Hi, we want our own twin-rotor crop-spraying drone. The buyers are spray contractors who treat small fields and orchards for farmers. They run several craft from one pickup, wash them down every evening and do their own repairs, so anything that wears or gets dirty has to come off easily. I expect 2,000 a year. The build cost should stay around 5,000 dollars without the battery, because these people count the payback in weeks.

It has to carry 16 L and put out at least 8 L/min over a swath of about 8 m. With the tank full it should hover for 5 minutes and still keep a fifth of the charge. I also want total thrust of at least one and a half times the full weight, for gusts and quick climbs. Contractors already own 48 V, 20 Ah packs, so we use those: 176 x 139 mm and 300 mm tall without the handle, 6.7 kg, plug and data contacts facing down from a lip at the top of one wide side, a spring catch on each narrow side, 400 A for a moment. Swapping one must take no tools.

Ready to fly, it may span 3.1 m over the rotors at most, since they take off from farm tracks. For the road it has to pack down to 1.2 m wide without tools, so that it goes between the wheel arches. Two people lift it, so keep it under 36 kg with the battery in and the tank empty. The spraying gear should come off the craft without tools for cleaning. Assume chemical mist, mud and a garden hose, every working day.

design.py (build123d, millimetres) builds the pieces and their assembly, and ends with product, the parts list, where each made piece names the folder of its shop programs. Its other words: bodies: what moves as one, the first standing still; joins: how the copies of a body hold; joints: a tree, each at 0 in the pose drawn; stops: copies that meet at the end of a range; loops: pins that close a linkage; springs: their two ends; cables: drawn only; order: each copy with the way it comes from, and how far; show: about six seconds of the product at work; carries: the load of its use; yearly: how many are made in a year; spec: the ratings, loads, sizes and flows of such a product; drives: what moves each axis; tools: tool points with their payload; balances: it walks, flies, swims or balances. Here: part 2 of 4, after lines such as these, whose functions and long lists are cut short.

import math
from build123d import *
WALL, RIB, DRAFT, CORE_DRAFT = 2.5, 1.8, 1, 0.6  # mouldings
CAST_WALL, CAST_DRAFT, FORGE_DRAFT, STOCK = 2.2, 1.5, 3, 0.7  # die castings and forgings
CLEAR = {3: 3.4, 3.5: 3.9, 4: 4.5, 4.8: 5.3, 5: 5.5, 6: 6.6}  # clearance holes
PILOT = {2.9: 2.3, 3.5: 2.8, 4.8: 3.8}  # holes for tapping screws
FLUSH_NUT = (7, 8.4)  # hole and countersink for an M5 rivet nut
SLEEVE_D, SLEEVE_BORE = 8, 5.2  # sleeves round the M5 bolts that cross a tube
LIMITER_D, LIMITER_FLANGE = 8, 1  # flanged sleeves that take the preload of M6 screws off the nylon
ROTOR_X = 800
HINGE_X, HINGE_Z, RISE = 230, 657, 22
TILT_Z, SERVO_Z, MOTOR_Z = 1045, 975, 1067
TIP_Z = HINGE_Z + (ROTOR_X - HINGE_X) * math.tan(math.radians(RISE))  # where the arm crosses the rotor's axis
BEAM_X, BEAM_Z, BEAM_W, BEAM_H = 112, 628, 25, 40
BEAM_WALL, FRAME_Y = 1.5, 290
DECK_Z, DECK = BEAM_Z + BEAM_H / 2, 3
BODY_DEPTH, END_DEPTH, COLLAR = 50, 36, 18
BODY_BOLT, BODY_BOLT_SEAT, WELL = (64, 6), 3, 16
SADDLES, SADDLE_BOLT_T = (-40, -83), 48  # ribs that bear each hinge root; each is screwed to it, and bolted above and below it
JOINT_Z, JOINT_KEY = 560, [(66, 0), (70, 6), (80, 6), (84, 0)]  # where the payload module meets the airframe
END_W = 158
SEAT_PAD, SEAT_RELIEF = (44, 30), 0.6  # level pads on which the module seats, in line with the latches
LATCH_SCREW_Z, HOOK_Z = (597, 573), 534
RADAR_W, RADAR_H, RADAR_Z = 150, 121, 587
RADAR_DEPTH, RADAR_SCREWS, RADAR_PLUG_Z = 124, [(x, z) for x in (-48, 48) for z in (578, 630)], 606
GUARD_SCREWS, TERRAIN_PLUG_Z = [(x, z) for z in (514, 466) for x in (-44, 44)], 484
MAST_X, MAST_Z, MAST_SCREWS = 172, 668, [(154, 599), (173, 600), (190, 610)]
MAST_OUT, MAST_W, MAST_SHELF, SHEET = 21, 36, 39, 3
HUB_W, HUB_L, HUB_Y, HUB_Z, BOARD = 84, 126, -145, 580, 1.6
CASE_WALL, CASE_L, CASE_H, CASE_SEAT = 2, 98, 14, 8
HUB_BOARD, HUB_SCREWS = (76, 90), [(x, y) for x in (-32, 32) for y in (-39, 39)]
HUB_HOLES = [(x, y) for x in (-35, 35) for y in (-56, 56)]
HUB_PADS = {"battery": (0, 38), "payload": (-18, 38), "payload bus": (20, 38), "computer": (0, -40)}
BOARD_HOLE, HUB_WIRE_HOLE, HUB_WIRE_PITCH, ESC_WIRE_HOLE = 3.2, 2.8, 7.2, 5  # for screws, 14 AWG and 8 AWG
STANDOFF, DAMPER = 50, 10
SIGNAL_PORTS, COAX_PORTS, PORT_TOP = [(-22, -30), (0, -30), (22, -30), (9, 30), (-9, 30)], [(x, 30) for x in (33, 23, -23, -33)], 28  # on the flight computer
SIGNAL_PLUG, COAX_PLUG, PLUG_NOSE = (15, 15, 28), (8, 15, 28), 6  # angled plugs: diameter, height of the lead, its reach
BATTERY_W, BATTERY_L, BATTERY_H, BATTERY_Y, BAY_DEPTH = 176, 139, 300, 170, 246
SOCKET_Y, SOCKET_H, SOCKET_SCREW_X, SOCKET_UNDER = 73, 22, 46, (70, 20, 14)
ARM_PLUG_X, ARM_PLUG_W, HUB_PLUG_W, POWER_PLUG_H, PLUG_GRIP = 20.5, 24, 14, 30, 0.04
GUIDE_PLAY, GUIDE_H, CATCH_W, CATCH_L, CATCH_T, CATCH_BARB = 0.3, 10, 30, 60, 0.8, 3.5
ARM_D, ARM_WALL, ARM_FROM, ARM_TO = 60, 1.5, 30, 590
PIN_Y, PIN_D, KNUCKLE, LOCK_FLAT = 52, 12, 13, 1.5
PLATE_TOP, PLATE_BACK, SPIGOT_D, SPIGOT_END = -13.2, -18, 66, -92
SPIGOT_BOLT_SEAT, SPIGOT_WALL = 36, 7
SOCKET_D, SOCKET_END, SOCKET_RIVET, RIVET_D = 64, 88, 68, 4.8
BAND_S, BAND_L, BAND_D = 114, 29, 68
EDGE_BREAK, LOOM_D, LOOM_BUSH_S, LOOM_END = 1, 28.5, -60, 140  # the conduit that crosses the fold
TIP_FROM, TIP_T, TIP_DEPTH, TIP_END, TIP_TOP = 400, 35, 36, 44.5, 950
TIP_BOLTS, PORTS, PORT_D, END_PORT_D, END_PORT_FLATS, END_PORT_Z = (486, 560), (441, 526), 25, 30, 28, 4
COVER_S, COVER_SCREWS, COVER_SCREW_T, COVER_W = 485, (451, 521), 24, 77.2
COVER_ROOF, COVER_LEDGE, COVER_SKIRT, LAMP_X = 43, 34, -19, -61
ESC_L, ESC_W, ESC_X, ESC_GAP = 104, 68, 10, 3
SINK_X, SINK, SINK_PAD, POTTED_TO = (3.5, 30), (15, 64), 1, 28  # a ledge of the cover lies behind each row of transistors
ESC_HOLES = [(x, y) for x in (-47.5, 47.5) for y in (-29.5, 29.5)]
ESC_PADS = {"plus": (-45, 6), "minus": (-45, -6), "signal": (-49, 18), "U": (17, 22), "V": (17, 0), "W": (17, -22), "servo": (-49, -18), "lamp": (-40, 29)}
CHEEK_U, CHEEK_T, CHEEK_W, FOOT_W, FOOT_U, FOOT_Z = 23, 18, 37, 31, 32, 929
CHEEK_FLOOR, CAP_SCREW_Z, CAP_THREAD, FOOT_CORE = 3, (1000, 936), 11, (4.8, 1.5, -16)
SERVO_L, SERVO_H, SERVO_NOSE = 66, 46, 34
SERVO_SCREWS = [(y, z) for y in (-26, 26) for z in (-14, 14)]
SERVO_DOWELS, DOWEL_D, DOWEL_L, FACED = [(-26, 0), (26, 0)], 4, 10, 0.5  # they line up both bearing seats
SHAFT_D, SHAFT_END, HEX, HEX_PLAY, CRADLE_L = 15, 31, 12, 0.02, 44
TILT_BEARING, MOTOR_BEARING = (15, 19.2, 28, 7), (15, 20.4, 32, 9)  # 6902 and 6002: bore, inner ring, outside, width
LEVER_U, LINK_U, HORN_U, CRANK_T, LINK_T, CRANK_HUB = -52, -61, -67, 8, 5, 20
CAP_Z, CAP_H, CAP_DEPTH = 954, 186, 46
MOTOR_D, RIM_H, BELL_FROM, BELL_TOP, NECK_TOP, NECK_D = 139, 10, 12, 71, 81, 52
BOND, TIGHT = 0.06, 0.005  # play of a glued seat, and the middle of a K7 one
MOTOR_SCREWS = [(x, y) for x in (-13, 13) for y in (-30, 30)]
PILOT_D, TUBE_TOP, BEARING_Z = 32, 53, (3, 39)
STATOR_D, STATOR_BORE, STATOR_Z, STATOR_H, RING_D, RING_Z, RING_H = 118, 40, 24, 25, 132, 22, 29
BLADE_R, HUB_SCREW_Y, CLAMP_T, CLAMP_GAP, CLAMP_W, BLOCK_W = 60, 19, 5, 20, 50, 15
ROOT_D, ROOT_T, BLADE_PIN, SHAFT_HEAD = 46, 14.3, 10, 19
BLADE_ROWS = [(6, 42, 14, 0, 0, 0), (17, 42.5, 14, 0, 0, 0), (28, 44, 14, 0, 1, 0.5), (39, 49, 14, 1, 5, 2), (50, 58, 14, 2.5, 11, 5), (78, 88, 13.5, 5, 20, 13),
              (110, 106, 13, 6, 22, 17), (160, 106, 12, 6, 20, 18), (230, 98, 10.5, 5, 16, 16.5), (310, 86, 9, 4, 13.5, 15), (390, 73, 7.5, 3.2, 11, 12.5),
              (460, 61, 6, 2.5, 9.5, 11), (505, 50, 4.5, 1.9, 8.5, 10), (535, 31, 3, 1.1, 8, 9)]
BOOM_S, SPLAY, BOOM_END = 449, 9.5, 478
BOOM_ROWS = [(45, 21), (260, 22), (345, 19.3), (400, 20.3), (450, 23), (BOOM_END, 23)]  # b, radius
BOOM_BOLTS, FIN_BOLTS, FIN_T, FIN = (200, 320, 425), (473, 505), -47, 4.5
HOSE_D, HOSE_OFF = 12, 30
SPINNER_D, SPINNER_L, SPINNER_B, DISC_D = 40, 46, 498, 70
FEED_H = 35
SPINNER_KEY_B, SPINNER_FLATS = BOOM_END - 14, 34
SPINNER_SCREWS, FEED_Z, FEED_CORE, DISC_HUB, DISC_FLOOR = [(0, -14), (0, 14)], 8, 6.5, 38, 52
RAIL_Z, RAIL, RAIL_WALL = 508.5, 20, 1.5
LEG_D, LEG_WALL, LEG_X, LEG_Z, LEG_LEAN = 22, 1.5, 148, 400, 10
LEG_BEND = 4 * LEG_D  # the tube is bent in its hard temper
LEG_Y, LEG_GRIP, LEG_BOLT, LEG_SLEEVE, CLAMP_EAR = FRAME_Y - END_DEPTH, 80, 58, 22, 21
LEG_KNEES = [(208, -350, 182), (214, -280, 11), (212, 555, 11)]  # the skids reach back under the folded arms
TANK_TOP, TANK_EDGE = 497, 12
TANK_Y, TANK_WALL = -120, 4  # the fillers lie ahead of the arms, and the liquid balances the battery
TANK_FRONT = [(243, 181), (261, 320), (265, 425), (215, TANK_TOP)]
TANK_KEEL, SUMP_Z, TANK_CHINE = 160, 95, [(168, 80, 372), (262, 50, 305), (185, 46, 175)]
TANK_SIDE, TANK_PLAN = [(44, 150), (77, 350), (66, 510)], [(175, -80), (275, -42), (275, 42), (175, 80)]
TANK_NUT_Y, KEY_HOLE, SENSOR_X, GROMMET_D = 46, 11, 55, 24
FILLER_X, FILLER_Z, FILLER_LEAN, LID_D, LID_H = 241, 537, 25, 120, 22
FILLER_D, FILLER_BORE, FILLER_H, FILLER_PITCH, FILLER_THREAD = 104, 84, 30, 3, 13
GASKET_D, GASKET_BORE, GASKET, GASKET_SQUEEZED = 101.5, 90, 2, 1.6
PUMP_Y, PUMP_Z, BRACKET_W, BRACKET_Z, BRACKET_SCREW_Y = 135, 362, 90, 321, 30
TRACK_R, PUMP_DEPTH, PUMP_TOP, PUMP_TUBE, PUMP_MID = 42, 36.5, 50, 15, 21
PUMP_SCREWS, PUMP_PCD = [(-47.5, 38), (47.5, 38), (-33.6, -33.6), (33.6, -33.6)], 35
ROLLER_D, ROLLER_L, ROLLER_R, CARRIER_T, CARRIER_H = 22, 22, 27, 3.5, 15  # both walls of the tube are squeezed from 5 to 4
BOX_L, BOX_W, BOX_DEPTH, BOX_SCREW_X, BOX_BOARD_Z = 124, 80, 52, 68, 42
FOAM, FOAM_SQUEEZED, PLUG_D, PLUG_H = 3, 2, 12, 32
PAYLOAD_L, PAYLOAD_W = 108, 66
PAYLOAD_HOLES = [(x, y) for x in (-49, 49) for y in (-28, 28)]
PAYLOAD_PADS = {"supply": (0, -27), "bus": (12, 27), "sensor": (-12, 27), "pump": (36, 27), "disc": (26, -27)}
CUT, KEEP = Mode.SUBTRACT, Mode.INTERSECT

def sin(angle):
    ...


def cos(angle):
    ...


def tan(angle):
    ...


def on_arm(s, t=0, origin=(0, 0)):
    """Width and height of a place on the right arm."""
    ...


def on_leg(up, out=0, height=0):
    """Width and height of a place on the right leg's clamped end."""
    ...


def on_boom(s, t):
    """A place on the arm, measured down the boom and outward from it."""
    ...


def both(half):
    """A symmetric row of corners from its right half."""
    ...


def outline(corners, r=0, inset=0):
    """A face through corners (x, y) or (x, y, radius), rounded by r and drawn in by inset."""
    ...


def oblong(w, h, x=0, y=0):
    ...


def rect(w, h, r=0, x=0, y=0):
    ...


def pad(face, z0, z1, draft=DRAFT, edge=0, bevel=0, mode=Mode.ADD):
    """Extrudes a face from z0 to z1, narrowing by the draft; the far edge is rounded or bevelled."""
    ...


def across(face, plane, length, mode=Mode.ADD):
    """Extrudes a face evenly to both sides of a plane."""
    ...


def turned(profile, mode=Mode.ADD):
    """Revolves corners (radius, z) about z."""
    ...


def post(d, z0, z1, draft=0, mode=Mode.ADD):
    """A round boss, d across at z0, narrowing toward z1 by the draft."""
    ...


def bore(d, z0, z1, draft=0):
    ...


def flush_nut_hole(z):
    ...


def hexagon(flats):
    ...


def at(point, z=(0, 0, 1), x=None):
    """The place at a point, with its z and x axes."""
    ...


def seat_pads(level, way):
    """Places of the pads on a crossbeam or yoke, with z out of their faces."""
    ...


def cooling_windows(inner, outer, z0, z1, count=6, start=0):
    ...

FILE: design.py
def make_motor_base(raw=False):
    """Carries the stator outside its tube and both bearings inside. raw gives the casting."""
    r, seat, floor = MOTOR_D / 2, MOTOR_BEARING[2] / 2, 3
    tube, groove = (STATOR_BORE - BOND) / 2, BEARING_Z[1] + MOTOR_BEARING[3]
    with BuildPart() as base:
        turned([(13.3, -2 - STOCK), (PILOT_D / 2 + 0.5, -2 - STOCK), (PILOT_D / 2 + 0.7, -STOCK), (r + 0.8, -STOCK), (r + 0.4, RIM_H), (r - 2, RIM_H), (r - 2.4, floor, 1),
                (21.8, floor, 2), (21.2, STATOR_Z + 0.5), (20.8, STATOR_Z + 0.5), (20.3, TUBE_TOP), (seat - 0.3, TUBE_TOP), (seat - 1.2, BEARING_Z[0] + 0.5), (13, BEARING_Z[0] + 0.5)])
        with PolarLocations(44, 8, 22.5):  # ribs
            pad(rect(48, 2.6), floor, RIM_H - 1, 3)
        with Locations(MOTOR_SCREWS):
            post(11, floor, RIM_H + 1, 3)
            bore(4, RIM_H + 1, -STOCK, CAST_DRAFT)
        cooling_windows(42, 64, floor, -STOCK, 8)
        if not raw:
            turned([(0, -2), (PILOT_D / 2, -2), (PILOT_D / 2, 0), (r, 0), (r, STATOR_Z), (tube, STATOR_Z), (tube, TUBE_TOP - 0.5), (tube - 0.5, TUBE_TOP), (0, TUBE_TOP)], KEEP)
            turned([(0, BEARING_Z[0]), (seat, BEARING_Z[0]), (seat, TUBE_TOP - 0.5), (seat + 0.5, TUBE_TOP), (0, TUBE_TOP)], CUT)  # H7 for two 6002
            bore(33.7, groove, groove + 1.3)  # DIN 472 groove
            with Locations(MOTOR_SCREWS):
                bore(5, -1, RIM_H + 2)
    return base.part


def make_motor_bell(raw=False):
    """Holds the magnet ring, and carries the rotor on its neck, whose skirt sheds rain past the bearings. raw gives the casting."""
    r, neck, nose, top = MOTOR_D / 2, NECK_D / 2, BEARING_Z[1] + MOTOR_BEARING[3], NECK_TOP + STOCK
    under, shoulder = BELL_TOP - 3, RING_Z + RING_H
    with BuildPart() as bell:
        turned([(r, BELL_FROM), (r - 0.9, BELL_TOP - 7, 3), (r - 7, BELL_TOP, 3), (neck + 0.4, BELL_TOP, 1.5), (neck, top), (7.1, top), (6.5, nose - STOCK), (10, nose - STOCK),
                (11.2, NECK_TOP - 4, 1), (neck - 3.4, NECK_TOP - 4, 1), (neck - 2.4, TUBE_TOP - 2), (neck - 0.2, TUBE_TOP - 2), (neck + 0.6, under, 1.5),
                (r - 8.2, under, 1.5), (r - 4.6, BELL_TOP - 7, 1.5), (RING_D / 2 - 0.2, BELL_FROM)])
        with PolarLocations(HUB_SCREW_Y, 2, 90):
            pad(outline([(-5.3, -5.3, 5.3), (5.5, -5.3), (5.5, 5.3), (-5.3, 5.3, 5.3)]), NECK_TOP - 3, under + 1, 2)
            bore(4.8, top, under + 1, CAST_DRAFT)
        cooling_windows(34, 55, BELL_TOP, under)
        if not raw:
            bore(NECK_D + 2, NECK_TOP, top)
            bore(24, nose - 1, nose)
            bore(SHAFT_D, nose, top)
            turned([(30, BELL_FROM), ((RING_D + BOND) / 2, BELL_FROM), ((RING_D + BOND) / 2, shoulder), (30, shoulder)], CUT)
            with Locations((0, HUB_SCREW_Y), (0, -HUB_SCREW_Y)):
                bore(6, under, top)
    return bell.part


def motor_shaft_profile():
    """Corners from the shaft's tip to its head; it is 0.03 tight in the bell."""
    r, nose = SHAFT_D / 2, BEARING_Z[1] + MOTOR_BEARING[3]
    return [(r - 0.5, -1), (r, -0.5), (r, nose), (r + 0.015, nose + 1), (r + 0.015, NECK_TOP), (SHAFT_HEAD / 2, NECK_TOP), (SHAFT_HEAD / 2, NECK_TOP + 4)]


def make_motor_shaft():
    with BuildPart() as shaft:
        turned([(0, 1.5), (2.5 * tan(30), -1), *motor_shaft_profile(), (0, NECK_TOP + 4)])
        turned(oblong(2, 1.1, 14.3 / 2 + 1, BEARING_Z[0] - 0.55), CUT)  # DIN 471 groove
    return shaft.part


def make_bearing_spacer():
    with BuildPart() as spacer:
        post(MOTOR_BEARING[2] - 0.2, 0, BEARING_Z[1] - BEARING_Z[0] - MOTOR_BEARING[3])
        bore(28, 0, TUBE_TOP)
    return spacer.part


def clamp_corners():
    return both([(24, -CLAMP_W / 2, 30), (BLADE_R + 17, -16, 14), (BLADE_R + 17, 16, 14), (24, CLAMP_W / 2, 30)])


def make_blade_clamp(lower=True):
    """Both plates bear on the blade bolts' shoulders; the lower one centres on the shaft's head."""
    with BuildPart() as clamp:
        pad(outline(clamp_corners()), 0, CLAMP_T, 0)
        if lower:
            bore(SHAFT_HEAD + 0.1, 0, CLAMP_T)
        with Locations((0, HUB_SCREW_Y), (0, -HUB_SCREW_Y)):
            bore(CLEAR[6], 0, CLAMP_T)
        with Locations(both([(BLADE_R, 0)])):
            bore(BLADE_PIN, 0, CLAMP_T)
    return clamp.part


def make_hub_block():
    with BuildPart() as block:
        pad(rect(BLOCK_W, CLAMP_W), 0, CLAMP_GAP, 0)
        with Locations((0, HUB_SCREW_Y), (0, -HUB_SCREW_Y)):
            bore(CLEAR[6], 0, CLAMP_GAP)
    return block.part


def blade_section(x, chord, thick, camber, pitch, nose, side):
    """Upper and lower curve of the aerofoil, from the leading to the trailing edge."""
    foil = min(max(x - 28, 0) / 40, 1)  # 0 on the oval shank
    lead, curves = chord * (0.5 - 0.12 * foil), []
    for way in (1, -1):
        points = []
        for angle in range(0, 181, 20):
            f = (1 - cos(angle)) / 2 * 0.9 + angle / 1800
            half = thick / 2 * sin(angle) * (1 + 0.3 * foil * cos(angle))
            points.append((x, side * (lead - f * chord), nose - f * chord * tan(pitch) + 4 * camber * f * (1 - f) + way * half))
        curves.append(Edge.make_spline(points, parameters=list(range(len(points)))))
    return curves


def make_blade(side=1):
    """A carbon shell on a spar and a foam core, solid at the root; side 1 turns anticlockwise seen from above."""
    with BuildPart() as blade:
        add(Solid.make_loft([Wire(blade_section(*row, side)) for row in BLADE_ROWS]))
        with Locations(Rot(0, 0, 180)):
            post(ROOT_D, -ROOT_T / 2, ROOT_T / 2)
        bore(BLADE_PIN + 0.05, -ROOT_T / 2, ROOT_T / 2)
    return blade.part


# Boom and atomiser

def boom_stem(inset):
    """The upper half of the boom's waisted stem, along x."""
    return Solid.revolve(outline([(BOOM_ROWS[0][0], 0), *((b, r - inset) for b, r in BOOM_ROWS), (BOOM_END, 0)]), 180, Axis.X)


def make_boom_shell(side=1):
    """Half of a boom: x runs down it and y outward."""
    wall, depth = 2, 25
    head = [on_boom(*c) for c in ((410, -TIP_T - 0.3), (529, -TIP_T - 0.3), (521, -58), (492, -64), (430, -60), (412, -46))]
    chute = [(48, -10), (48, -30), (100, -33), (165, -HOSE_OFF - 9), (172, -10)]
    fin_bolts, stem_bolts = [on_boom(s, FIN_T) for s in FIN_BOLTS], [(b, 0) for b in BOOM_BOLTS]
    with BuildPart() as shell:
        add(boom_stem(0))
        pad(outline(head, 4), 0, depth, edge=3)
        pad(outline(chute, 6), 0, 11, edge=4)
        with BuildPart(mode=CUT):
            add(boom_stem(wall))
            pad(outline(head, 4, wall), 0, depth - wall)
            pad(outline(chute, 6, wall), 0, 11 - wall, edge=2)
            with Locations(fin_bolts):
                post(15.5, depth, FIN, DRAFT, CUT)
            with Locations(stem_bolts):
                post(15.5, depth, 0, DRAFT, CUT)
            with Locations((SPINNER_B - SPINNER_L, 0), (SPINNER_KEY_B, 0), (BOOM_END, 0)):  # ribs that grip the motor
                pad(rect(3.4, 60), depth, 0, CORE_DRAFT, mode=CUT)
        with Locations((398, 0), (415, 0), (432, 0)):  # hose clip
            pad(rect(3, 20, 0, 0, -HOSE_OFF + 0.5), 0, 9, 2)
        pad(rect(40, 18, 2, 415, -HOSE_OFF - 1), 0, 8.2, 2)
        with Locations(at((0, -HOSE_OFF, 0), (1, 0, 0), (0, 1, 0))):
            bore(HOSE_D, 390, 440)
            bore(HOSE_D + 1, 160, 180)
        with BuildPart(mode=CUT):  # the middle rib keys into the motor's flats
            with Locations(at((0, 0, 0), (1, 0, 0), (0, 1, 0))):
                post(SPINNER_D, SPINNER_B - SPINNER_L, BOOM_END + 1)
                post(SPINNER_D - 4, SPINNER_B - SPINNER_L - 3, BOOM_END)
            pad(rect(8, 60, 0, SPINNER_KEY_B), SPINNER_FLATS / 2, depth, 0, mode=CUT)
        pad(outline([on_boom(s, t) for s, t in oblong(92, 5.4, 471, -TIP_T - 1)]), 0, 16, 3, mode=CUT)  # mouth for fin and hose
        for places, seat in ((fin_bolts, FIN + WALL), (stem_bolts, WALL)):
            with Locations(places):
                bore(11.6, depth, seat, DRAFT)
                bore(CLEAR[4], seat, 0, DRAFT)
        if side < 0:
            mirror(about=Plane.YZ, mode=Mode.REPLACE)
    return shell.part


def make_feed_cap(raw=False):
    """Leads the liquid round the motor's shaft onto the disc; z runs down from the motor's face. raw gives the moulding."""
    r, skirt = SPINNER_D / 2 + 1, DISC_D / 2
    with BuildPart() as cap:
        turned([(0, 0), (r, 0), (r + 0.5, 22, 3), (skirt - 3, 27, 6), (skirt - 0.05, FEED_H - 1.5), (skirt, FEED_H), (0, FEED_H)])
        with BuildPart(mode=CUT):
            turned([(0, 2), (r - 2, 2), (r - 1.5, 23.4, 5), (skirt - 4.6, 28.6, 4), (skirt - 2.1, FEED_H), (0, FEED_H)])
            across(outline(both([(6.4, 0), (6, FEED_Z + 6, 5.5)])), Plane.YZ.offset(-15), 20, CUT)
        post(19, 2, DISC_HUB + 4, DRAFT)
        bore(15, DISC_HUB + 4, 2, CORE_DRAFT)
        bore(6.6, 0, 2, DRAFT)
        with Locations(SPINNER_SCREWS):
            bore(CLEAR[3], 0, 2, DRAFT)
        with Locations(at((0, 0, FEED_Z), (-1, 0, 0))):
            bore(FEED_CORE, r + 1, 4, CORE_DRAFT)
            if not raw:
                bore(8, r + 1, 4)  # M8 for the hose elbow
    return cap.part


def make_disc():
    """A ribbed dish that flings the liquid off its rim; z runs down from the motor's face."""
    r, rim = DISC_D / 2, DISC_HUB + 1
    with BuildPart() as disc:
        with PolarLocations(23, 18):
            pad(rect(22, 1.6), DISC_FLOOR + 2, rim + 2)
        turned([(0, rim), (r - 1, rim), (r - 6, DISC_FLOOR - 2), (14, DISC_FLOOR + 1), (0, DISC_FLOOR + 1)], KEEP)
        turned([(0, DISC_FLOOR), (14, DISC_FLOOR, 8), (r - 6.6, DISC_FLOOR - 2.8, 3), (r - 2, rim), (r, rim), (r - 0.05, rim + 1.2), (r - 5.2, DISC_FLOOR - 1, 5), (14, DISC_FLOOR + 2, 10), (0, DISC_FLOOR + 2)])
        post(10.4, DISC_FLOOR, DISC_HUB + 5, DRAFT)
        with BuildPart(mode=CUT):  # D socket
            post(6.25, DISC_HUB + 5, DISC_FLOOR, CORE_DRAFT)
            pad(rect(10, 10, 0, 2.65 - 5), DISC_HUB + 5, DISC_FLOOR, CORE_DRAFT, mode=KEEP)
        bore(CLEAR[3], DISC_FLOOR, DISC_FLOOR + 2, DRAFT)
    return disc.part


# Payload module

def rail_screw_holes():
    return [at((x, RAIL_Z + RAIL / 2 - JOINT_Z, -COLLAR / 2), (0, 1, 0)) for x in (-BEAM_X, BEAM_X)]


def make_leg_yoke():
    """Joins both legs and both rails at one end of the module; y runs up, with 0 at its top."""
    def leg(up, out=0):
        return on_leg(up, out, JOINT_Z)

    floor, rail = END_DEPTH - WALL, RAIL_Z - JOINT_Z
    corners = both([(72, -62), (80, -86, 10), leg(14, -27), leg(6, -15), leg(-13, -15), leg(-13, 15), (END_W, -70, 30), (END_W, -SEAT_RELIEF),
                    *((x, z - SEAT_RELIEF, 3) for x, z in JOINT_KEY[::-1])])
    legs = [Pos(side * leg(0)[0], leg(0)[1]) * Rot(0, 0, side * LEG_LEAN) for side in (1, -1)]
    with BuildPart() as yoke:
        pad(outline(corners, 5), 0, END_DEPTH, edge=2)
        with Locations(legs):  # ears for the clamps
            pad(rect(2 * CLAMP_EAR + 13, 16, 6, 0, -4), 0, 4)
        with BuildPart(mode=CUT):
            pad(outline(corners, 5, WALL), 0, floor)
            with Locations([place * Pos(0, up) for place in legs for up in (24, LEG_GRIP - 5)]):  # saddles
                pad(rect(130, 2.4), floor, 0, CORE_DRAFT, mode=CUT)
            with Locations([place * Pos(0, LEG_BOLT) for place in legs]):
                post(17, floor, 9, DRAFT, CUT)
            with Locations(both([(24, 0), (60, 0)])):  # ribs
                pad(rect(RIB, 140), floor, 14, CORE_DRAFT, mode=CUT)
            with Locations(both([(BEAM_X + x, -20) for x in (-9, 9)])):  # ribs from the pads to the rails
                pad(rect(2.2, 38), floor, 6, CORE_DRAFT, mode=CUT)
        with Locations(seat_pads(0, 1)):
            pad(rect(*SEAT_PAD), -2, 0, 10)
        with Locations(both([(BEAM_X, rail)])):  # sockets for the rails
            pad(rect(RAIL + 7, RAIL + 7, 3), floor, -COLLAR, CORE_DRAFT)
            pad(rect(RAIL + 1.3, RAIL + 1.3), END_DEPTH, -COLLAR, CORE_DRAFT, mode=CUT)
        with Locations(rail_screw_holes()):
            bore(CLEAR[5], 5, 0, DRAFT)
        with Locations(both([(BEAM_X, HOOK_Z - JOINT_Z)])):  # catches for the latches
            pad(rect(34, 3.5, 0, 0, 1.75), END_DEPTH, END_DEPTH + 14)
            with Locations((-15, 6), (0, 6), (15, 6)):
                pad(rect(2.4, 10), END_DEPTH, END_DEPTH + 12)
        with Locations(legs):
            with Locations(at((0, 0, 0), (0, 1, 0), (1, 0, 0))):
                bore(LEG_D, -20, LEG_GRIP + 1)
            with Locations((0, LEG_BOLT)):
                bore(12, END_DEPTH, 14, DRAFT)
                bore(CLEAR[5], 14, 8, DRAFT)
            with Locations(both([(CLAMP_EAR, -4)])):
                bore(CLEAR[4], 4, 0, DRAFT)
        with Locations([(x, z - JOINT_Z) for x, z in GUARD_SCREWS[:2]]):
            bore(CLEAR[4], END_DEPTH, floor - 1, DRAFT)
    return yoke.part


def make_leg_clamp():
    """Its ears stand 0.5 off the yoke, so that the screws squeeze the leg."""
    with BuildPart() as clamp:
        with Locations(at((0, 0, 0), (0, 1, 0), (1, 0, 0))):
            post(LEG_D + 7, -10, 10)
        pad(rect(80, 20), 0, 4.5, 0)
        pad(rect(2 * CLAMP_EAR + 13, 16, 6), 0.5, LEG_D, mode=KEEP)
        with Locations(at((0, 0, 0), (0, 1, 0), (1, 0, 0))):
            bore(LEG_D, -10, 10)
        with Locations(both([(CLAMP_EAR, 0)])):
            bore(CLEAR[4], 4.5, 0, DRAFT)
    return clamp.part


def leg_points(side):
    (x0, z0), (x1, z1) = on_leg(LEG_GRIP), on_leg(-54)
    return [Vector(side * x, y, z) for x, y, z in [(x0, -LEG_Y, z0), (x1, -LEG_Y, z1), *LEG_KNEES, (x1, LEG_Y, z1), (x0, LEG_Y, z0)]]


def make_leg_frame(side=1):
    points, (x, z) = leg_points(side), on_leg(LEG_BOLT)
    with BuildPart() as frame:
        with BuildLine():
            FilletPolyline(points, radius=LEG_BEND)
        with BuildSketch(Plane(points[0], z_dir=points[1] - points[0])):
            Circle(LEG_D / 2)
            Circle(LEG_D / 2 - LEG_WALL, mode=CUT)
        sweep()
        with Locations([at((side * x, way * LEG_Y, z), (0, way, 0)) for way in (1, -1)]):
            bore(CLEAR[5], 0, LEG_D)
            bore(SLEEVE_D + 0.2, 0, -LEG_D)
    return frame.part


def make_payload_rail(side=1):
    """Each screw for tank and pump bracket clamps one wall, and is reached through the other"""
    with BuildPart() as rail:
        across(rect(RAIL, RAIL), Plane.XZ, 2 * FRAME_Y)
        across(rect(RAIL - 2 * RAIL_WALL, RAIL - 2 * RAIL_WALL), Plane.XZ, 2 * FRAME_Y, CUT)
        with Locations((0, LEG_Y - COLLAR / 2), (0, COLLAR / 2 - LEG_Y)):
            flush_nut_hole(RAIL / 2)
        with Locations((0, TANK_Y + TANK_NUT_Y), (0, TANK_Y - TANK_NUT_Y)):
            bore(CLEAR[6], -RAIL, 0)
            bore(KEY_HOLE, 0, RAIL)
        with Locations([at((0, PUMP_Y + y, 0), (side, 0, 0)) for y in (-BRACKET_SCREW_Y, BRACKET_SCREW_Y)]):
            bore(CLEAR[4], 0, RAIL)
            bore(8, 0, -RAIL)
    return rail.part


def fillers():
    """Places of the two fillers' rims on the tank."""
    return [Pos(side * FILLER_X, 0, FILLER_Z) * Rot(0, side * FILLER_LEAN, 0) for side in (1, -1)]


def tank_body(inset):
    """The faceted tank with its front panel, necks and sump, drawn in by inset."""
    r, pilot, top = FILLER_D / 2 + 2.5 - inset, FILLER_D / 2 - 4 - 0.3 * inset, -FILLER_H - inset
    (y0, z0), (y1, z1), _ = TANK_SIDE
    with BuildPart() as body:
        across(outline(both([(0, TANK_KEEL), *TANK_FRONT]), 0, TANK_EDGE), Plane.XZ, 200)
        across(outline(both(TANK_SIDE), 0, TANK_EDGE), Plane.YZ, 600, KEEP)
        pad(outline(both(TANK_PLAN), 0, TANK_EDGE), 0, 600, 0, mode=KEEP)
        for x, y in oblong(2, 2):  # lower corner facets
            a, b, c = (Vector(x * p[0], y * p[1], p[2]) for p in TANK_CHINE)
            split(bisect_by=Plane(a, z_dir=(b - a).cross(c - a) * x * y).offset(-TANK_EDGE), keep=Keep.BOTTOM)
        offset(amount=TANK_EDGE - inset)
        with Locations(at((0, -y0, z0), (0, z0 - z1, y0 - y1), (1, 0, 0))):
            pad(outline(both([(86, 19), (110, 204)]), 22, inset * 1.3), -8, 8 - inset, 40)
        with Locations(fillers()):
            turned([(0, top + 2), (pilot - 3, top + 2), (pilot, top), (r, top, 4 - inset), (r + 5.5, -92), (0, -92)])
        turned([(0, SUMP_Z + inset), (16 - inset * 0.8, SUMP_Z + inset, 18 - inset), (33 - inset, TANK_KEEL + 2), (40 - inset, TANK_KEEL + 30), (0, TANK_KEEL + 30)])
    return body.part


def make_tank():
    with BuildPart() as tank:
        add(tank_body(0))
        add(tank_body(TANK_WALL), mode=CUT)
        with Locations(fillers()):
            bore(FILLER_BORE, 3 - FILLER_H, -5 - FILLER_H)
        with Locations((0, 0), (SENSOR_X, 0)):  # ports for the suction lance and the level sensor
            bore(GROMMET_D, TANK_TOP + 1, TANK_TOP - 5)
        with Locations(both([(BEAM_X, -TANK_NUT_Y), (BEAM_X, TANK_NUT_Y)])):  # for M6 rivet nuts
            bore(9, TANK_TOP + 1, TANK_TOP - 5)
    return tank.part


def make_filler_neck():
    """A threaded ring that is spin-welded to the tank; z = 0 is its rim."""
    r, mouth = FILLER_D / 2, FILLER_BORE / 2
    with BuildPart() as neck:
        turned([(mouth + 0.1, 0), (r - 2.4, 0), (r - 2.3, -5), (r - 0.1, -7), (r + 0.12, -FILLER_H), (r - 3.6, -FILLER_H), (r - 3.85, -8), (r - 5.2, -6), (r - 5.3, -3), (mouth, -3)])
    return neck.part


def make_tank_cap(raw=False):
    """z = 0 is the face that presses the gasket. raw gives the moulding."""
    low = WALL - LID_H
    with BuildPart() as cap:
        pad(Face(Wire.make_circle(FILLER_D / 2 + 3.1)), low, WALL, edge=2)
        post(LID_D, low, low + WALL, DRAFT)
        with PolarLocations(LID_D / 2 - 4.2, 24):  # grip
            pad(rect(8, 3, 1), low + WALL, 0)
        bore(FILLER_D - FILLER_PITCH, low, 0, 0.5)
        bore(6, WALL, 0, DRAFT)  # for the vent valve
        if not raw:
            bore(FILLER_D, low, low + FILLER_THREAD)
    return cap.part


def make_cap_gasket():
    with BuildPart() as gasket:
        post(GASKET_D, 0, GASKET)
        bore(GASKET_BORE, 0, GASKET)
    return gasket.part


def pump_motor_holes():
    return [(PUMP_PCD / 2 * cos(a), PUMP_PCD / 2 * sin(a)) for a in range(45, 360, 90)]


def panel_plugs():
    return [*(PAYLOAD_PADS[name] for name in ("supply", "bus", "sensor")), *both([PAYLOAD_PADS["pump"], PAYLOAD_PADS["disc"]])]


def bracket_holes():
    """Holes (across, height over the floor's underside, diameter) in each leg of the pump bracket."""
    axis = PUMP_Z - BRACKET_Z
    return [(0, axis, 25.2), (0, axis + 105, 56), *((y, axis + z, CLEAR[4]) for y, z in pump_motor_holes()),
            *((y, RAIL_Z - BRACKET_Z, CLEAR[4]) for y in (-BRACKET_SCREW_Y, BRACKET_SCREW_Y))]


def make_pump_bracket():
    """Hangs from both rails behind the tank"""
    x, top = BEAM_X + RAIL / 2, RAIL_Z + RAIL / 2 - BRACKET_Z
    with BuildPart() as bracket:
        across(outline(both([(x + SHEET, 0, 2 * SHEET), (x + SHEET, top), (x, top), (x, SHEET, SHEET)])), Plane.XZ, BRACKET_W)
        for y, z, d in bracket_holes():
            with Locations(at((0, y, z), (1, 0, 0))):
                bore(d, -x - SHEET, x + SHEET)
        with Locations(panel_plugs()):
            bore(PLUG_D + 0.3, 0, SHEET)
        with Locations(both([(BOX_SCREW_X, 0)])):
            bore(CLEAR[3.5], 0, SHEET)
    return bracket.part


def pump_corners():
    r = TRACK_R + 3
    return both([(r, -r, r), (r, PUMP_TOP, 4)])


def pump_slots():
    return both([(TRACK_R - PUMP_TUBE / 2 - 2, PUMP_TOP - 1.5)])


def make_pump_housing():
    """The round track that the rollers squeeze the tube against"""
    with BuildPart() as housing:
        pad(outline(pump_corners()), 0, PUMP_DEPTH, 0.5)
        with Locations(PUMP_SCREWS):
            post(8, 0, PUMP_DEPTH, 0.5)
            bore(PILOT[3.5], PUMP_DEPTH, PUMP_DEPTH - 11, CORE_DRAFT)
            bore(4.4, 0, PUMP_DEPTH - 13, CORE_DRAFT)
        pad(outline(pump_corners(), 0, 2.85), PUMP_DEPTH, 3, 0.5, mode=CUT)
        with Locations(pump_slots()):  # slots for the tube's ends
            across(outline(both([(PUMP_TUBE / 2 - 0.2, PUMP_MID - PUMP_TUBE / 2, 7), (PUMP_TUBE / 2 + 0.3, PUMP_DEPTH + 1)])), Plane.XZ, 6, CUT)
        bore(25.3, 0, 3, DRAFT)
        with Locations(pump_motor_holes()):
            bore(CLEAR[4], 0, 3, DRAFT)
    return housing.part


def make_pump_cover():
    with BuildPart() as cover:
        pad(outline(pump_corners()), 0, WALL)
        with Locations(PUMP_SCREWS):
            post(10, 0, WALL, DRAFT)
            bore(CLEAR[3.5], WALL, 0, DRAFT)
        with Locations(pump_slots()):  # tongues that hold the tube's ends down
            pad(rect(PUMP_TUBE - 1, 2.2), 0, PUMP_MID + PUMP_TUBE / 2 - PUMP_DEPTH)
    return cover.part


def make_roller_carrier():
    """One of two halves that face each other on the motor's D shaft"""
    lobes = [c for a in range(0, 360, 120) for c in ((13 * cos(a - 60), 13 * sin(a - 60), 8), (34 * cos(a - 11), 34 * sin(a - 11), 6), (34 * cos(a + 11), 34 * sin(a + 11), 6))]
    with BuildPart() as carrier:
        pad(outline(lobes), 0, CARRIER_T)
        post(14.5, CARRIER_T, CARRIER_H, DRAFT)
        with BuildPart(mode=CUT):
            post(8.3, CARRIER_H, 0, 0.5)
            pad(rect(12, 12, 0, 3.15 - 6), CARRIER_H, 0, 0.5, mode=KEEP)
        with PolarLocations(ROLLER_R, 3):  # blind, so that no pin can walk out
            bore(5.95, CARRIER_T, 1)
    return carrier.part


def make_roller():
    r, h = ROLLER_D / 2, ROLLER_L / 2
    with BuildPart() as roller:
        half = [(3.1, 0), (3.2, h), (5.4, h), (5.6, 1.2), (r - 2.8, 1.2), (r - 2.6, h), (r - 0.1, h), (r, 0)]
        turned([*half, *((x, -z) for x, z in half[-2:0:-1])])
    return roller.part


def make_payload_box():
    """Covers the payload board under the pump bracket; z runs down"""
    floor = BOX_DEPTH - 2
    with BuildPart() as box:
        pad(rect(BOX_L, BOX_W, 8), 0, BOX_DEPTH, edge=4)
        pad(rect(2 * BOX_SCREW_X, 3), 0, 10)
        with Locations(both([(BOX_SCREW_X, 0)])):
            post(8, 0, 10, DRAFT)
            post(8, 0, -FOAM_SQUEEZED, DRAFT)  # sets the seal's squeeze
            bore(PILOT[3.5], -FOAM_SQUEEZED, 10, CORE_DRAFT)
        pad(rect(BOX_L - 4, BOX_W - 4, 6), 0, floor, edge=2, mode=CUT)
        with Locations(PAYLOAD_HOLES):
            post(6.4, floor, BOX_BOARD_Z, DRAFT)
            bore(PILOT[2.9], BOX_BOARD_Z, floor + 0.6, CORE_DRAFT)
    return box.part


def circuit_board(length, width, holes, wires=(), wire_hole=0):
    with BuildPart() as board:
        pad(rect(length, width), 0, BOARD, 0)
        with Locations(holes):
            bore(BOARD_HOLE, 0, BOARD)
        for place in wires:
            with Locations(place):
                bore(wire_hole, 0, BOARD)
    return board.part


def make_hub_board():
    wires = [(x + way * HUB_WIRE_PITCH / 2, y) for x, y in (HUB_PADS["battery"], HUB_PADS["payload"]) for way in (1, -1)]
    return circuit_board(*HUB_BOARD, HUB_SCREWS, wires, HUB_WIRE_HOLE)


def make_controller_board():
    return circuit_board(ESC_L, ESC_W, ESC_HOLES, [ESC_PADS[name] for name in ("plus", "minus", *"UVW")], ESC_WIRE_HOLE)


def make_payload_board():
    return circuit_board(PAYLOAD_L, PAYLOAD_W, PAYLOAD_HOLES)


# Standard parts

CAP_HEAD, BUTTON_HEAD, KEY = {3: 5.5, 4: 7, 5: 8.5, 6: 10}, {3: 5.7, 4: 7.6, 5: 9.5, 6: 10.5}, {3: 2.5, 4: 3, 5: 4, 6: 5}
LOCKNUT = {4: (7, 3.2, 5), 5: (8, 4.7, 6.2), 6: (10, 5.2, 7), 8: (13, 6.8, 9.2), 10: (16, 8.4, 11.4)}  # ISO 10511: flats, hexagon, height
CLIP_X, CLIP_Z = 14, 7.4  # where a P-clip holds its hose
SHOULDER = {8: (6, 11, 13, 5.5), 10: (8, 13, 16, 7), 12: (10, 16, 18, 9)}  # ISO 7379: thread, its length, head, its height


def make_cap_screw(d, length):
    with BuildPart() as screw:
        turned([(0, -length), (d / 2 - 0.4, -length), (d / 2, 0.4 - length), (d / 2, 0), (CAP_HEAD[d] / 2, 0), (CAP_HEAD[d] / 2, d), (0, d)])
        pad(hexagon(KEY[d]), d, d / 2, 0, mode=CUT)
    return screw.part


def make_button_screw(d, length):
    r, h = BUTTON_HEAD[d] / 2, 0.55 * d
    with BuildPart() as screw:
        turned([(0, -length), (d / 2 - 0.4, -length), (d / 2, 0.4 - length), (d / 2, 0), (r, 0), (r, 0.15 * h), (0.85 * r, 0.6 * h, h), (0.45 * r, h), (0, h)])
        pad(hexagon(0.6 * d), h, 0.4 * h, 0, mode=CUT)
    return screw.part


def make_set_screw(d, length):
    with BuildPart() as screw:
        turned([(0, -length), (d / 2 - 0.7, -length), (d / 2, 0.7 - length), (d / 2, 0), (0, 0)])
        pad(hexagon(d / 2), 0, -d / 2, 0, mode=CUT)
    return screw.part


def make_tapping_screw(d, length):
    with BuildPart() as screw:
        turned([(0, -length), (0.1 * d, -length), (d / 2, 0.8 * d - length), (d / 2, 0), (0.95 * d, 0), (0.95 * d, 0.48 * d), (0.64 * d, 0.83 * d), (0, 0.83 * d)])
        for w, h in ((0.9 * d, 0.2 * d), (0.2 * d, 0.9 * d)):
            pad(rect(w, h), d, 0.4 * d, 0, mode=CUT)
    return screw.part


def make_shoulder_screw(d, length):
    thread, tail, head, height = SHOULDER[d]
    r = d / 2 - 0.02
    with BuildPart() as screw:
        turned([(0, -tail), (thread / 2, -tail), (thread / 2, 0), (r, 0), (r, length), (head / 2, length), (head / 2, length + height), (0, length + height)])
        pad(hexagon(d / 2), length + height, length + height / 2, 0, mode=CUT)
    return screw.part


def make_nut(d, flats, body, height):
    with BuildPart() as nut:
        pad(hexagon(flats), 0, body, 0)
        if height > body:
            post(0.94 * flats, body, height, 20)
        bore(d, 0, height)
    return nut.part


def make_ring(inside, outside, height):
    with BuildPart() as ring:
        turned(oblong((outside - inside) / 2, height, (outside + inside) / 4, height / 2))
    return ring.part

def make_circlip(inside, outside, height):
    with BuildPart() as clip:
        add(make_ring(inside, outside, height))
        pad(rect(inside / 4, outside, 0, 0, -outside / 2), 0, height, 0, mode=CUT)
    return clip.part


def make_round(profile):
    with BuildPart() as part:
        turned(profile)
    return part.part


def make_bush(d, length, flange):
    return make_round([(d / 2 + 0.02, 1 - length), (d / 2 + 1, 1 - length), (d / 2 + 1, 0), (flange / 2, 0), (flange / 2, 1), (d / 2 + 0.02, 1)])


def make_limiter():
    r, hole = LIMITER_D / 2, 3.2
    return make_round([(hole, -BODY_BOLT_SEAT), (r, -BODY_BOLT_SEAT), (r, 0), (7, 0), (7, LIMITER_FLANGE), (hole, LIMITER_FLANGE)])


def make_blind_rivet():
    """Drawn without its upset end"""
    r = RIVET_D / 2
    return make_round([(0, -8), (r, -8), (r, 0), (RIVET_D, 0), (RIVET_D, 0.4), (r, 1.3), (1.3, 1.3), (1.3, -1), (0, -1)])


def make_arm_band():
    r, bore_r = BAND_D / 2, ARM_D / 2 - 0.7
    return make_round([(bore_r, 0), (r, 0, 1.5), (r, 4), (r - 1, 6), (r - 1, BAND_L - 6), (r, BAND_L - 4), (r, BAND_L, 1.5), (bore_r, BAND_L)])


def make_loom_bush():
    """Grips the conduit in the hinge root"""
    r, hole = SPIGOT_D / 2 - SPIGOT_WALL + 0.7, LOOM_D / 2
    return make_round([(hole, 0), (r - 1.5, 0), (r, 2.5), (r, 14), (r - 3, 14), (r - 3, 4), (hole + 3, 4), (hole + 3, 14), (hole, 14)])


def make_loom_guide():
    """A bell mouth in the arm tube, through which the conduit slides"""
    r, hole = ARM_D / 2 - ARM_WALL + 0.02, LOOM_D / 2 + 2
    return make_round([(r, 0), (r, 14), (r - 1, 15), (r - 2, 15), (r - 2, 2), (hole + 2, 2, 6), (hole + 2, 15), (hole, 15), (hole, 0, 8)])


def make_tube_plug(w, h, wall):
    with BuildPart() as plug:
        pad(rect(w, h, 2), 0, 3, 0, edge=1.5)
        pad(rect(w - 2 * wall + 0.06, h - 2 * wall + 0.06, 1), 0, -8, 0, bevel=0.6)
        pad(rect(w - 2 * wall - 4, h - 2 * wall - 4), 0, -8, 0, mode=CUT)
    return plug.part


def make_standoff():
    with BuildPart() as standoff:
        pad(hexagon(7), 0, STANDOFF, 0)
        post(4, 0, -8)
        bore(4, STANDOFF, STANDOFF - 10)
    return standoff.part


def make_damper():
    return make_round([(0, -8), (2, -8), (2, 0), (5, 0), (5, DAMPER), (2, DAMPER), (2, DAMPER - 6), (0, DAMPER - 6)])


def make_push_rivet():
    return make_round([(0, -9), (1.5, -9), (2.55, -6), (2.55, -5.5), (2.1, -5.5), (2.1, 0), (4.5, 0), (4.5, 0.8), (3, 1.8), (0, 1.8)])


def make_rivet_nut():
    """Both rivet nuts are drawn without knurl and folded collar"""
    return make_round([(0, -20), (4.5, -20), (4.5, 0), (6.5, 0), (6.5, 1.5), (3, 1.5), (3, -18), (0, -18)])


def make_flush_nut():
    r, head = (d / 2 for d in FLUSH_NUT)
    return make_round([(2.5, -9), (r, -9), (r, r - head), (head, 0), (2.8, 0), (2.8, -3.5), (2.5, -3.5)])


def make_disc_spring():
    """DIN 2093 C 20, unloaded, standing on its inner edge."""
    return make_round([(5.1, 0), (10, 0.65), (10, 1.15), (5.1, 0.5)])


def make_tank_grommet():
    r = GROMMET_D / 2
    return make_round([(6.2, -TANK_WALL - 3), (r, -TANK_WALL - 3), (r + 1.5, -TANK_WALL), (r, -TANK_WALL), (r, 0), (r + 3, 0), (r + 3, 3, 1.5), (6.2, 3)])


def make_port_grommet():
    r = PORT_D / 2
    return make_round([(r - 1.5, -9), (r, -9), (r, -4.5), (r + 0.7, -CAST_WALL - 0.3), (r, -CAST_WALL - 0.3), (r, 0), (r + 2, 0), (r + 2, 1.5), (r - 1.5, 1.5)])


def make_motor_socket():
    """Its groove, which has two flats, is shut between the halves of the tip housing"""
    r, groove = END_PORT_D / 2, -CAST_WALL - 0.6
    with BuildPart() as socket:
        turned([(0, -18), (r - 1, -18), (r - 1, groove - 2), (r + 2.5, groove - 2), (r + 2.5, groove), (r, groove), (r, 0), (r + 2.5, 0), (r + 2.5, 2), (r + 1, 2), (r + 1, 10), (r - 2, 10), (r - 2, -8), (0, -8)])
        with Locations(both([(END_PORT_FLATS / 2 + 2, 0)])):
            pad(rect(4, END_PORT_D), 0, groove, 0, mode=CUT)
    return socket.part


def make_motor_plug():
    r = END_PORT_D / 2
    with BuildPart() as plug:
        turned([(0, -7), (r - 3, -7), (r - 2, -6), (r - 2, 10), (r + 1, 10), (r + 1, 34, 3), (0, 34)])
        pad(rect(22, 26, 2, 11), 12, 31, 0)
    return plug.part


def make_hose_clip():
    """Its foot lies on z = 0, and the hose runs along y."""
    with BuildPart() as clip:
        pad(rect(CLIP_X + 5, 10, 0, (CLIP_X - 5) / 2), 0, 2, 0)
        with Locations(at((CLIP_X, 0, CLIP_Z), (0, 1, 0))):
            post(HOSE_D + 2.4, -5, 5)
            bore(HOSE_D, -5, 5)
        bore(CLEAR[4], 0, 2)
    return clip.part


def make_box_seal():
    with BuildPart() as seal:
        pad(rect(BOX_L + 3, BOX_W + 3, 9.5), 0, FOAM, 0)
        pad(rect(BOX_L - 7, BOX_W - 7, 4.5), 0, FOAM, 0, mode=CUT)
    return seal.part


def make_socket_seal():
    """Drawn as the battery's lip squeezes it"""
    with BuildPart() as seal:
        pad(rect(74, 24, 3), 0, FOAM_SQUEEZED, 0)
        pad(rect(68, 18, 1), 0, FOAM_SQUEEZED, 0, mode=CUT)
    return seal.part


def make_panel_plug():
    r = PLUG_D / 2
    return make_round([(3.5, -10), (r, -10), (r, 0), (9, 0), (9, 4), (r, 4), (r, 6), (8, 6), (8, 16), (7, 17), (7, 25), (5, PLUG_H), (3.5, PLUG_H)])


# Units bought whole

def make_radio_antenna():
    return make_round([(0, -10), (6, -10), (6, -WALL - 0.15), (4, -WALL - 0.15), (4, 0), (6, 0), (6, 5), (4.5, 7), (4.3, 66), (3.2, 72), (2.7, 137, 2), (0, 137)])


def make_satellite_antenna():
    return make_round([(0, -12), (3, -12), (3, 0), (16, 0), (15, 42, 8), (11, 56, 8), (11, 76), (10.4, 77), (10.4, 83), (11, 84), (11, 127, 2.5), (0, 127)])


def make_front_radar():
    h = RADAR_H / 2
    with BuildPart() as radar:
        across(outline([(-h, 0, 8), (h, 0, 8), (h, RADAR_DEPTH, 42), (-h, RADAR_DEPTH, 42)]), Plane.YZ, RADAR_W)
        fillet(radar.faces().filter_by(Axis.X).edges(), 3)
        with Locations([(x, z - RADAR_Z) for x, z in RADAR_SCREWS]):
            bore(4, 0, 10)
        with Locations((0, RADAR_PLUG_Z - RADAR_Z)):
            post(15, 0, -20)  # M12 plug
    return radar.part


def make_terrain_radar():
    with BuildPart() as radar:
        pad(rect(110, 70, 5, 0, -72), 0, 50, 0, edge=3)
        with Locations((-36, -84), (36, -84)):  # lenses
            post(22, 50, 55, 10)
            bore(15, 55, 53)
        pad(rect(34, 34, 3, 0, -84), 50, 54, 10)
        with Locations([(x, z - JOINT_Z) for x, z in GUARD_SCREWS]):
            bore(4, 0, 11)
        with Locations((0, TERRAIN_PLUG_Z - JOINT_Z)):
            post(15, 0, -18)  # M12 plug
    return radar.part


def make_flight_computer():
    with BuildPart() as computer:
        pad(rect(HUB_W, HUB_L, 6), 0, 3, 0)
        pad(rect(HUB_W - 6, HUB_L - 28, 6), 3, 22, 2)
        with Locations([(x, 0) for x in range(-33, 34, 6)]):
            pad(rect(2, 38), 22, 29, 0)
        for places, (d, *_) in ((SIGNAL_PORTS, SIGNAL_PLUG), (COAX_PORTS, COAX_PLUG)):  # a sealed socket for each lead
            with Locations(places):
                post(d, 22, PORT_TOP)
                bore(d - 3, PORT_TOP, PORT_TOP - PLUG_NOSE - 1)
        with Locations(HUB_HOLES):
            bore(CLEAR[4], 0, 3)
    return computer.part


def make_battery():
    head, root, plug = DECK + SOCKET_H + BAY_DEPTH - WALL, DECK + BAY_DEPTH - WALL - CATCH_L, SOCKET_Y - BATTERY_Y
    with BuildPart() as battery:
        pad(rect(BATTERY_W, BATTERY_L, 14), 10, BATTERY_H, 0, edge=8)
        pad(rect(BATTERY_W, BATTERY_L, 14), 10, 0, 0, bevel=6)
        pad(rect(110, 70, 8, 0, plug + 21), head, BATTERY_H - 2, 0, edge=5)
        with Locations(both([(18, plug)])):  # blades of the plug
            pad(rect(20, 3), head, head - 15, 0, bevel=1)
        pad(rect(10, 14, 0, 0, plug), head, head - 10, 0, bevel=1)  # data contacts
        across(rect(96, 48, 12, 0, BATTERY_H), Plane.XZ, 24)  # handle
        across(rect(76, 15, 5, 0, BATTERY_H + 7.5), Plane.XZ, 24, CUT)
        with Locations(both([(BATTERY_W / 2, 0)])):  # pockets of the catches
            pad(rect(18, CATCH_W + 1), root, root + CATCH_L + 31, 0, mode=CUT)
        with Locations((50, 40)):  # power button
            post(18, BATTERY_H, BATTERY_H + 1.5)
    return battery.part


def make_battery_catch():
    """A spring steel leaf whose barb hooks under the guide; a finger presses its top in"""
    ramp, top = CATCH_L - 16, CATCH_L + 30
    with BuildPart() as catch:
        across(outline([(0, 0), (0, ramp), (CATCH_BARB, CATCH_L - CATCH_T), (CATCH_BARB, CATCH_L), (0, CATCH_L), (0, top),
                        (-CATCH_T, top), (-CATCH_T, CATCH_L - CATCH_T), (CATCH_BARB - CATCH_T, CATCH_L - CATCH_T), (-CATCH_T, ramp), (-CATCH_T, 0)]), Plane.XZ, CATCH_W)
    return catch.part


def make_battery_socket():
    """Its bus bars share the battery out to three outlets underneath."""
    w, l, depth = SOCKET_UNDER
    top = SOCKET_H - FOAM_SQUEEZED  # leaves room for the seal under the battery's lip
    with BuildPart() as socket:
        pad(rect(108, 28, 6), 0, 3, 0)
        pad(rect(76, 26, 4), 3, top, 0)
        pad(rect(w, l, 3), 0, -depth, 0)
        with Locations(both([(18, 0)])):
            pad(rect(20, 3), top, 5, 0, mode=CUT)
            pad(rect(22, 5), top, top - 1.5, 45, mode=CUT)
        pad(rect(10.4, 14.4), top, top - 11, 0, mode=CUT)
        for x, width in both([(0, HUB_PLUG_W), (ARM_PLUG_X, ARM_PLUG_W)]):
            pad(rect(width - 4, l - 8, 2, x), -depth, -1, 0, mode=CUT)
        with Locations(both([(SOCKET_SCREW_X, 0)])):
            bore(CLEAR[4.8], 0, 3)
    return socket.part


def make_power_plug(width):
    """Its leads leave toward the front"""
    _, l, depth = SOCKET_UNDER
    with BuildPart() as plug:
        pad(rect(width, l - 2, 3), 0, -POWER_PLUG_H, 0, edge=2)
        pad(rect(width - 4 + PLUG_GRIP, l - 8 + PLUG_GRIP, 2), 0, depth - 2, 0, bevel=0.6)
    return plug.part


def make_angled_plug(d, height, reach):
    """Its lead leaves along x"""
    with BuildPart() as plug:
        turned([(0, -PLUG_NOSE), (d / 2 - 2, -PLUG_NOSE), (d / 2 - 1.5, 0.5 - PLUG_NOSE), (d / 2 - 1.5, 0), (d / 2, 0), (d / 2, height + d / 2 + 1, 1.5), (0, height + d / 2 + 1)])
        with Locations(at((0, 0, height), (1, 0, 0))):
            post(d - 2, 0, reach, 1)
    return plug.part


def make_latch_lever():
    with BuildPart() as lever:
        across(outline([(-4, 0), (46, 0), (46, 9, 3), (28, 15, 8), (-4, 15, 5)]), Plane.YZ, 26)
        with Locations([(0, z - JOINT_Z) for z in LATCH_SCREW_Z]):
            bore(10.5, 2, 16)
            bore(CLEAR[4.8], 0, 2)
        with Locations(at((0, 23, 7), (1, 0, 0))):
            bore(5, -13, 13)
    return lever.part


def make_latch_bail():
    hook = HOOK_Z - JOINT_Z
    with BuildPart() as bail:
        pad(outline(both([(26, hook - 13, 10), (26, 29, 2), (19, 29, 2), (19, hook, 1.5)])), 0.2, 12, 0)
        with Locations(at((0, 23, 7), (1, 0, 0))):
            post(5, -20, 20)
    return bail.part


def make_lamp():
    return make_round([(0, -10), (4.1, -10), (4.1, 0), (5.5, 0), (5.5, 2), (4, 2), (4, 6.5, 3.5), (0, 6.5)])


def make_thermal_pad():
    with BuildPart() as gap_pad:
        pad(rect(*SINK), 0, SINK_PAD, 0)
    return gap_pad.part


def make_servo_case():
    """z runs inboard from the rotor's axis."""
    nose = -HORN_U - 5
    with BuildPart() as case:
        pad(rect(SERVO_L, SERVO_H, 4), -CHEEK_U, CHEEK_U, 0)
        turned([(0, 0), (SERVO_NOSE / 2, 0), (SERVO_NOSE / 2, nose, 2), (0, nose)])
        with Locations(at((0, SERVO_H / 2, 0), (0, 1, 0), (1, 0, 0))):  # lid over the driver
            pad(rect(SERVO_L - 10, 2 * CHEEK_U - 2, 4), 0, 8, 0, edge=2)
        bore(15.1, nose, nose - 20)
        for places, depth in ((SERVO_SCREWS, 10), (SERVO_DOWELS, DOWEL_L - CHEEK_FLOOR)):
            with Locations(places):
                for way in (1, -1):
                    bore(4, way * CHEEK_U, way * (CHEEK_U - depth))
    return case.part


def make_servo_output():
    seat, end = -HORN_U, CRANK_T - HORN_U - 0.2
    with BuildPart() as output:
        post(15, seat - 24.9, seat)
        post(26, seat - 4.9, seat)
        pad(hexagon(HEX - HEX_PLAY), seat, end, 0)
        bore(5, end, end - 12)
    return output.part


def make_stator():
    with BuildPart() as stator:
        post(88, 0, STATOR_H)
        cooling_windows(24, 38, STATOR_H, 0)
        with PolarLocations(50, 24):  # teeth with their coils
            pad(rect(17.6, 6), 0, STATOR_H, 0)
            pad(rect(11, 10), -6, STATOR_H + 6, 0)
        bore(STATOR_BORE, 0, STATOR_H)
    return stator.part


def make_magnet_ring():
    with BuildPart() as ring:
        add(make_ring(STATOR_D + 1, RING_D, RING_H))
        with PolarLocations(STATOR_D / 2, 28):  # gaps between the magnets
            pad(rect(7, 2.5), 0, RING_H, 0, mode=CUT)
    return ring.part


def make_disc_motor():
    with BuildPart() as motor:
        post(SPINNER_D, -SPINNER_L, 0)
        bore(6.1, 0, -30)
        with Locations([(0, way * (SPINNER_FLATS / 2 + 3), SPINNER_KEY_B - SPINNER_B) for way in (1, -1)]):
            pad(rect(SPINNER_D, 6), -1.75, 1.75, 0, mode=CUT)
        with Locations(SPINNER_SCREWS):
            bore(3, 0, -8)
    return motor.part


def make_disc_motor_shaft():
    with BuildPart() as shaft:
        post(6, -29.9, DISC_FLOOR)
        pad(rect(4, 8, 0, 2.5 + 2), DISC_HUB + 4, DISC_FLOOR, 0, mode=CUT)
        bore(3, DISC_FLOOR, DISC_FLOOR - 8)
    return shaft.part


def make_hose_elbow():
    """Its barb, like those of the lance, is drawn plain"""
    with BuildPart() as elbow:
        for d, stem, corner, mode in ((10, 8, 5, Mode.ADD), (6.5, 5.5, 3, CUT)):
            with Locations((-HOSE_OFF, 0, FEED_Z)):
                post(d, corner + 1, -22, mode=mode)
                with Locations(Rot(0, 90, 0)):
                    post(stem, 0, 22, mode=mode)
    return elbow.part


def make_pump_motor():
    with BuildPart() as motor:
        turned([(0, -82), (21, -82, 2), (21, -42), (20.5, -41.5), (21, -41), (21, 0), (12.5, 0), (12.5, 4.5), (0, 4.5)])
        bore(8.1, 4.5, -14)
        with Locations(pump_motor_holes()):
            bore(4, 0, -9)
    return motor.part


def make_pump_shaft():
    with BuildPart() as shaft:
        post(8, -13.9, SHEET + PUMP_MID + CARRIER_H)
        pad(rect(4, 10, 0, 3 + 2), SHEET + PUMP_MID - CARRIER_H, 50, 0, mode=CUT)
    return shaft.part


def make_pump_tube():
    """Drawn round where the rollers press it flat"""
    r, lean = TRACK_R - PUMP_TUBE / 2, 2.4
    start = Vector(r * cos(lean), r * sin(lean))
    end = start + Vector(-sin(lean), cos(lean)) * (PUMP_TOP + 16)
    with BuildPart() as tube:
        with BuildLine():
            Line(end, start)
            ThreePointArc(start, (0, -r), (-start.X, start.Y))
            Line((-start.X, start.Y), (-end.X, end.Y))
        with BuildSketch(Plane(end, z_dir=start - end)):
            Circle(PUMP_TUBE / 2)
            Circle(5, mode=CUT)
        sweep()
    return tube.part


def make_suction_lance():
    foot = SUMP_Z + 12 - TANK_TOP
    with BuildPart() as lance:
        turned([(0, foot), (6.2, foot), (7, foot + 4), (7, 3), (11, 3), (11, 28, 3), (0, 28)])
        with Locations(at((0, 0, 17), (1, 0, 0))):
            post(10, -26, 26)
            bore(8, -26, 26)
        bore(11.5, foot, 23)
    return lance.part


def make_level_sensor():
    return make_round([(0, -315), (5, -315, 3), (5, -14), (7, -9), (7, 3), (13, 3), (13, 9, 2), (0, 9)])


def make_strainer():
    r = FILLER_BORE / 2
    return make_round([(0, -70), (r - 8, -70), (r - 0.3, 0), (r + 2.5, 0), (r + 2.5, 1.5), (r - 1.3, 1.5), (r - 9, -69), (0, -69)])


def make_vent_valve():
    """Lets air in and no liquid out; drawn open"""
    return make_round([(1.5, -3), (2.8, -3), (3.7, 0), (3, 0), (3, WALL), (8, WALL), (7, WALL + 1.5), (1.5, WALL + 2)])


# Where each copy stands: right before left, front before rear

TURN, FLIP = Rot(0, 0, 180), Rot(180, 0, 0)


def facing(x, y, z):
    """A place whose z points forward and whose y points up."""
    return Pos(x, y, z) * Rot(90, 0, 0)


def up(z):
    return Pos(0, 0, z)


def ends(*places):
    """The places, and the same turned half round the craft's middle."""
    return [*places, *(TURN * place for place in places)]


def sides(*places, keep=1):
    """The places, and their mirror images on the left; keep -1 is for pieces that are symmetric in x, not in y."""
    def image(v):
        return Vector(-v.X, v.Y, v.Z)

    return [*places, *(at(image(p.origin), image(p.z_dir), image(p.x_dir) * keep) for p in map(Plane, places))]


def spread(place, points, z, turn=Location()):
    return [place * Pos(x, y, z) * turn for x, y in points]


ARM = Pos(HINGE_X, 0, HINGE_Z) * Rot(0, -RISE, 0)
ALONG, ARM_FACE, FOLD, LOCK = ARM * Rot(0, 90, 0), ARM * Rot(90, 0, 0), ARM * Pos(0, PIN_Y), ARM * Pos(0, -PIN_Y)
BODY, TIP, NOSE = facing(0, 0, BEAM_Z), facing(ROTOR_X, 0, TIP_Z), facing(0, -FRAME_Y, 0)
ROOT_SEATS = sides(*(ARM * at((s, way * SPIGOT_BOLT_SEAT, 0), (0, way, 0)) for s in SADDLES for way in (-1, 1)))
HUB, HOOD, SOCKET = Pos(0, HUB_Y, HUB_Z), up(DECK_Z + DECK), Pos(0, SOCKET_Y, DECK_Z + DECK)
OUTLETS = SOCKET * up(-SOCKET_UNDER[2])
COMPUTER, MAST = HUB * up(CASE_WALL + STANDOFF + DAMPER), Pos(MAST_X, -BODY_DEPTH - MAST_OUT, MAST_Z)
COVER = ARM * Pos(COVER_S, 0, TIP_T)
ESC, LAMP = COVER * Pos(ESC_X, 0, COVER_ROOF - CAST_WALL - ESC_GAP) * FLIP, COVER * Pos(LAMP_X, 0, COVER_LEDGE)
CHEEKS = [at((ROTOR_X + way * CHEEK_U, 0, TILT_Z), (way, 0, 0), (0, way, 0)) for way in (1, -1)]
TILT, SERVO = (at((ROTOR_X, 0, z), (-1, 0, 0), (0, 1, 0)) for z in (TILT_Z, SERVO_Z))
LEVER, HORN = TILT * up(-LEVER_U), SERVO * up(-HORN_U)
CAP, MOTOR = at((ROTOR_X + TIP_END, 0, CAP_Z), (1, 0, 0), (0, 1, 0)), Pos(ROTOR_X, 0, MOTOR_Z)
MOTOR_SOCKET = at((ROTOR_X + TIP_END, 0, TIP_Z + END_PORT_Z), (1, 0, 0), (0, 1, 0))
MOTOR_PLUG = MOTOR_SOCKET * Rot(0, 0, 60)
ROOTS = [MOTOR * turn * Pos(BLADE_R, 0, NECK_TOP + CLAMP_T) for turn in (Location(), TURN)]
BOOM = at((on_arm(BOOM_S)[0], 0, on_arm(BOOM_S)[1]), (0, -1, 0), (sin(SPLAY), 0, -cos(SPLAY)))
SPINNER = BOOM * at((SPINNER_B, 0, 0), (1, 0, 0), (0, 1, 0))
YOKE, TANK = facing(0, -LEG_Y, JOINT_Z), Pos(0, TANK_Y, 0)
LEGS = ends(*(facing(side * LEG_X, -LEG_Y, LEG_Z) * Rot(0, 0, side * LEG_LEAN) for side in (1, -1)))
FILLERS = [TANK * place for place in fillers()]
PUMP = at((BEAM_X + RAIL / 2 + SHEET, PUMP_Y, PUMP_Z), (1, 0, 0), (0, 1, 0))
ROLLERS = [PUMP * Rot(0, 0, a) * Pos(ROLLER_R, 0, PUMP_MID) for a in (0, 120, 240)]
BRACKET = Pos(0, PUMP_Y, BRACKET_Z)
BRACKET_BOLTS = [at((BEAM_X + RAIL / 2, PUMP_Y - way * BRACKET_SCREW_Y, RAIL_Z), (-1, 0, 0), (0, way, 0)) for way in (1, -1)]
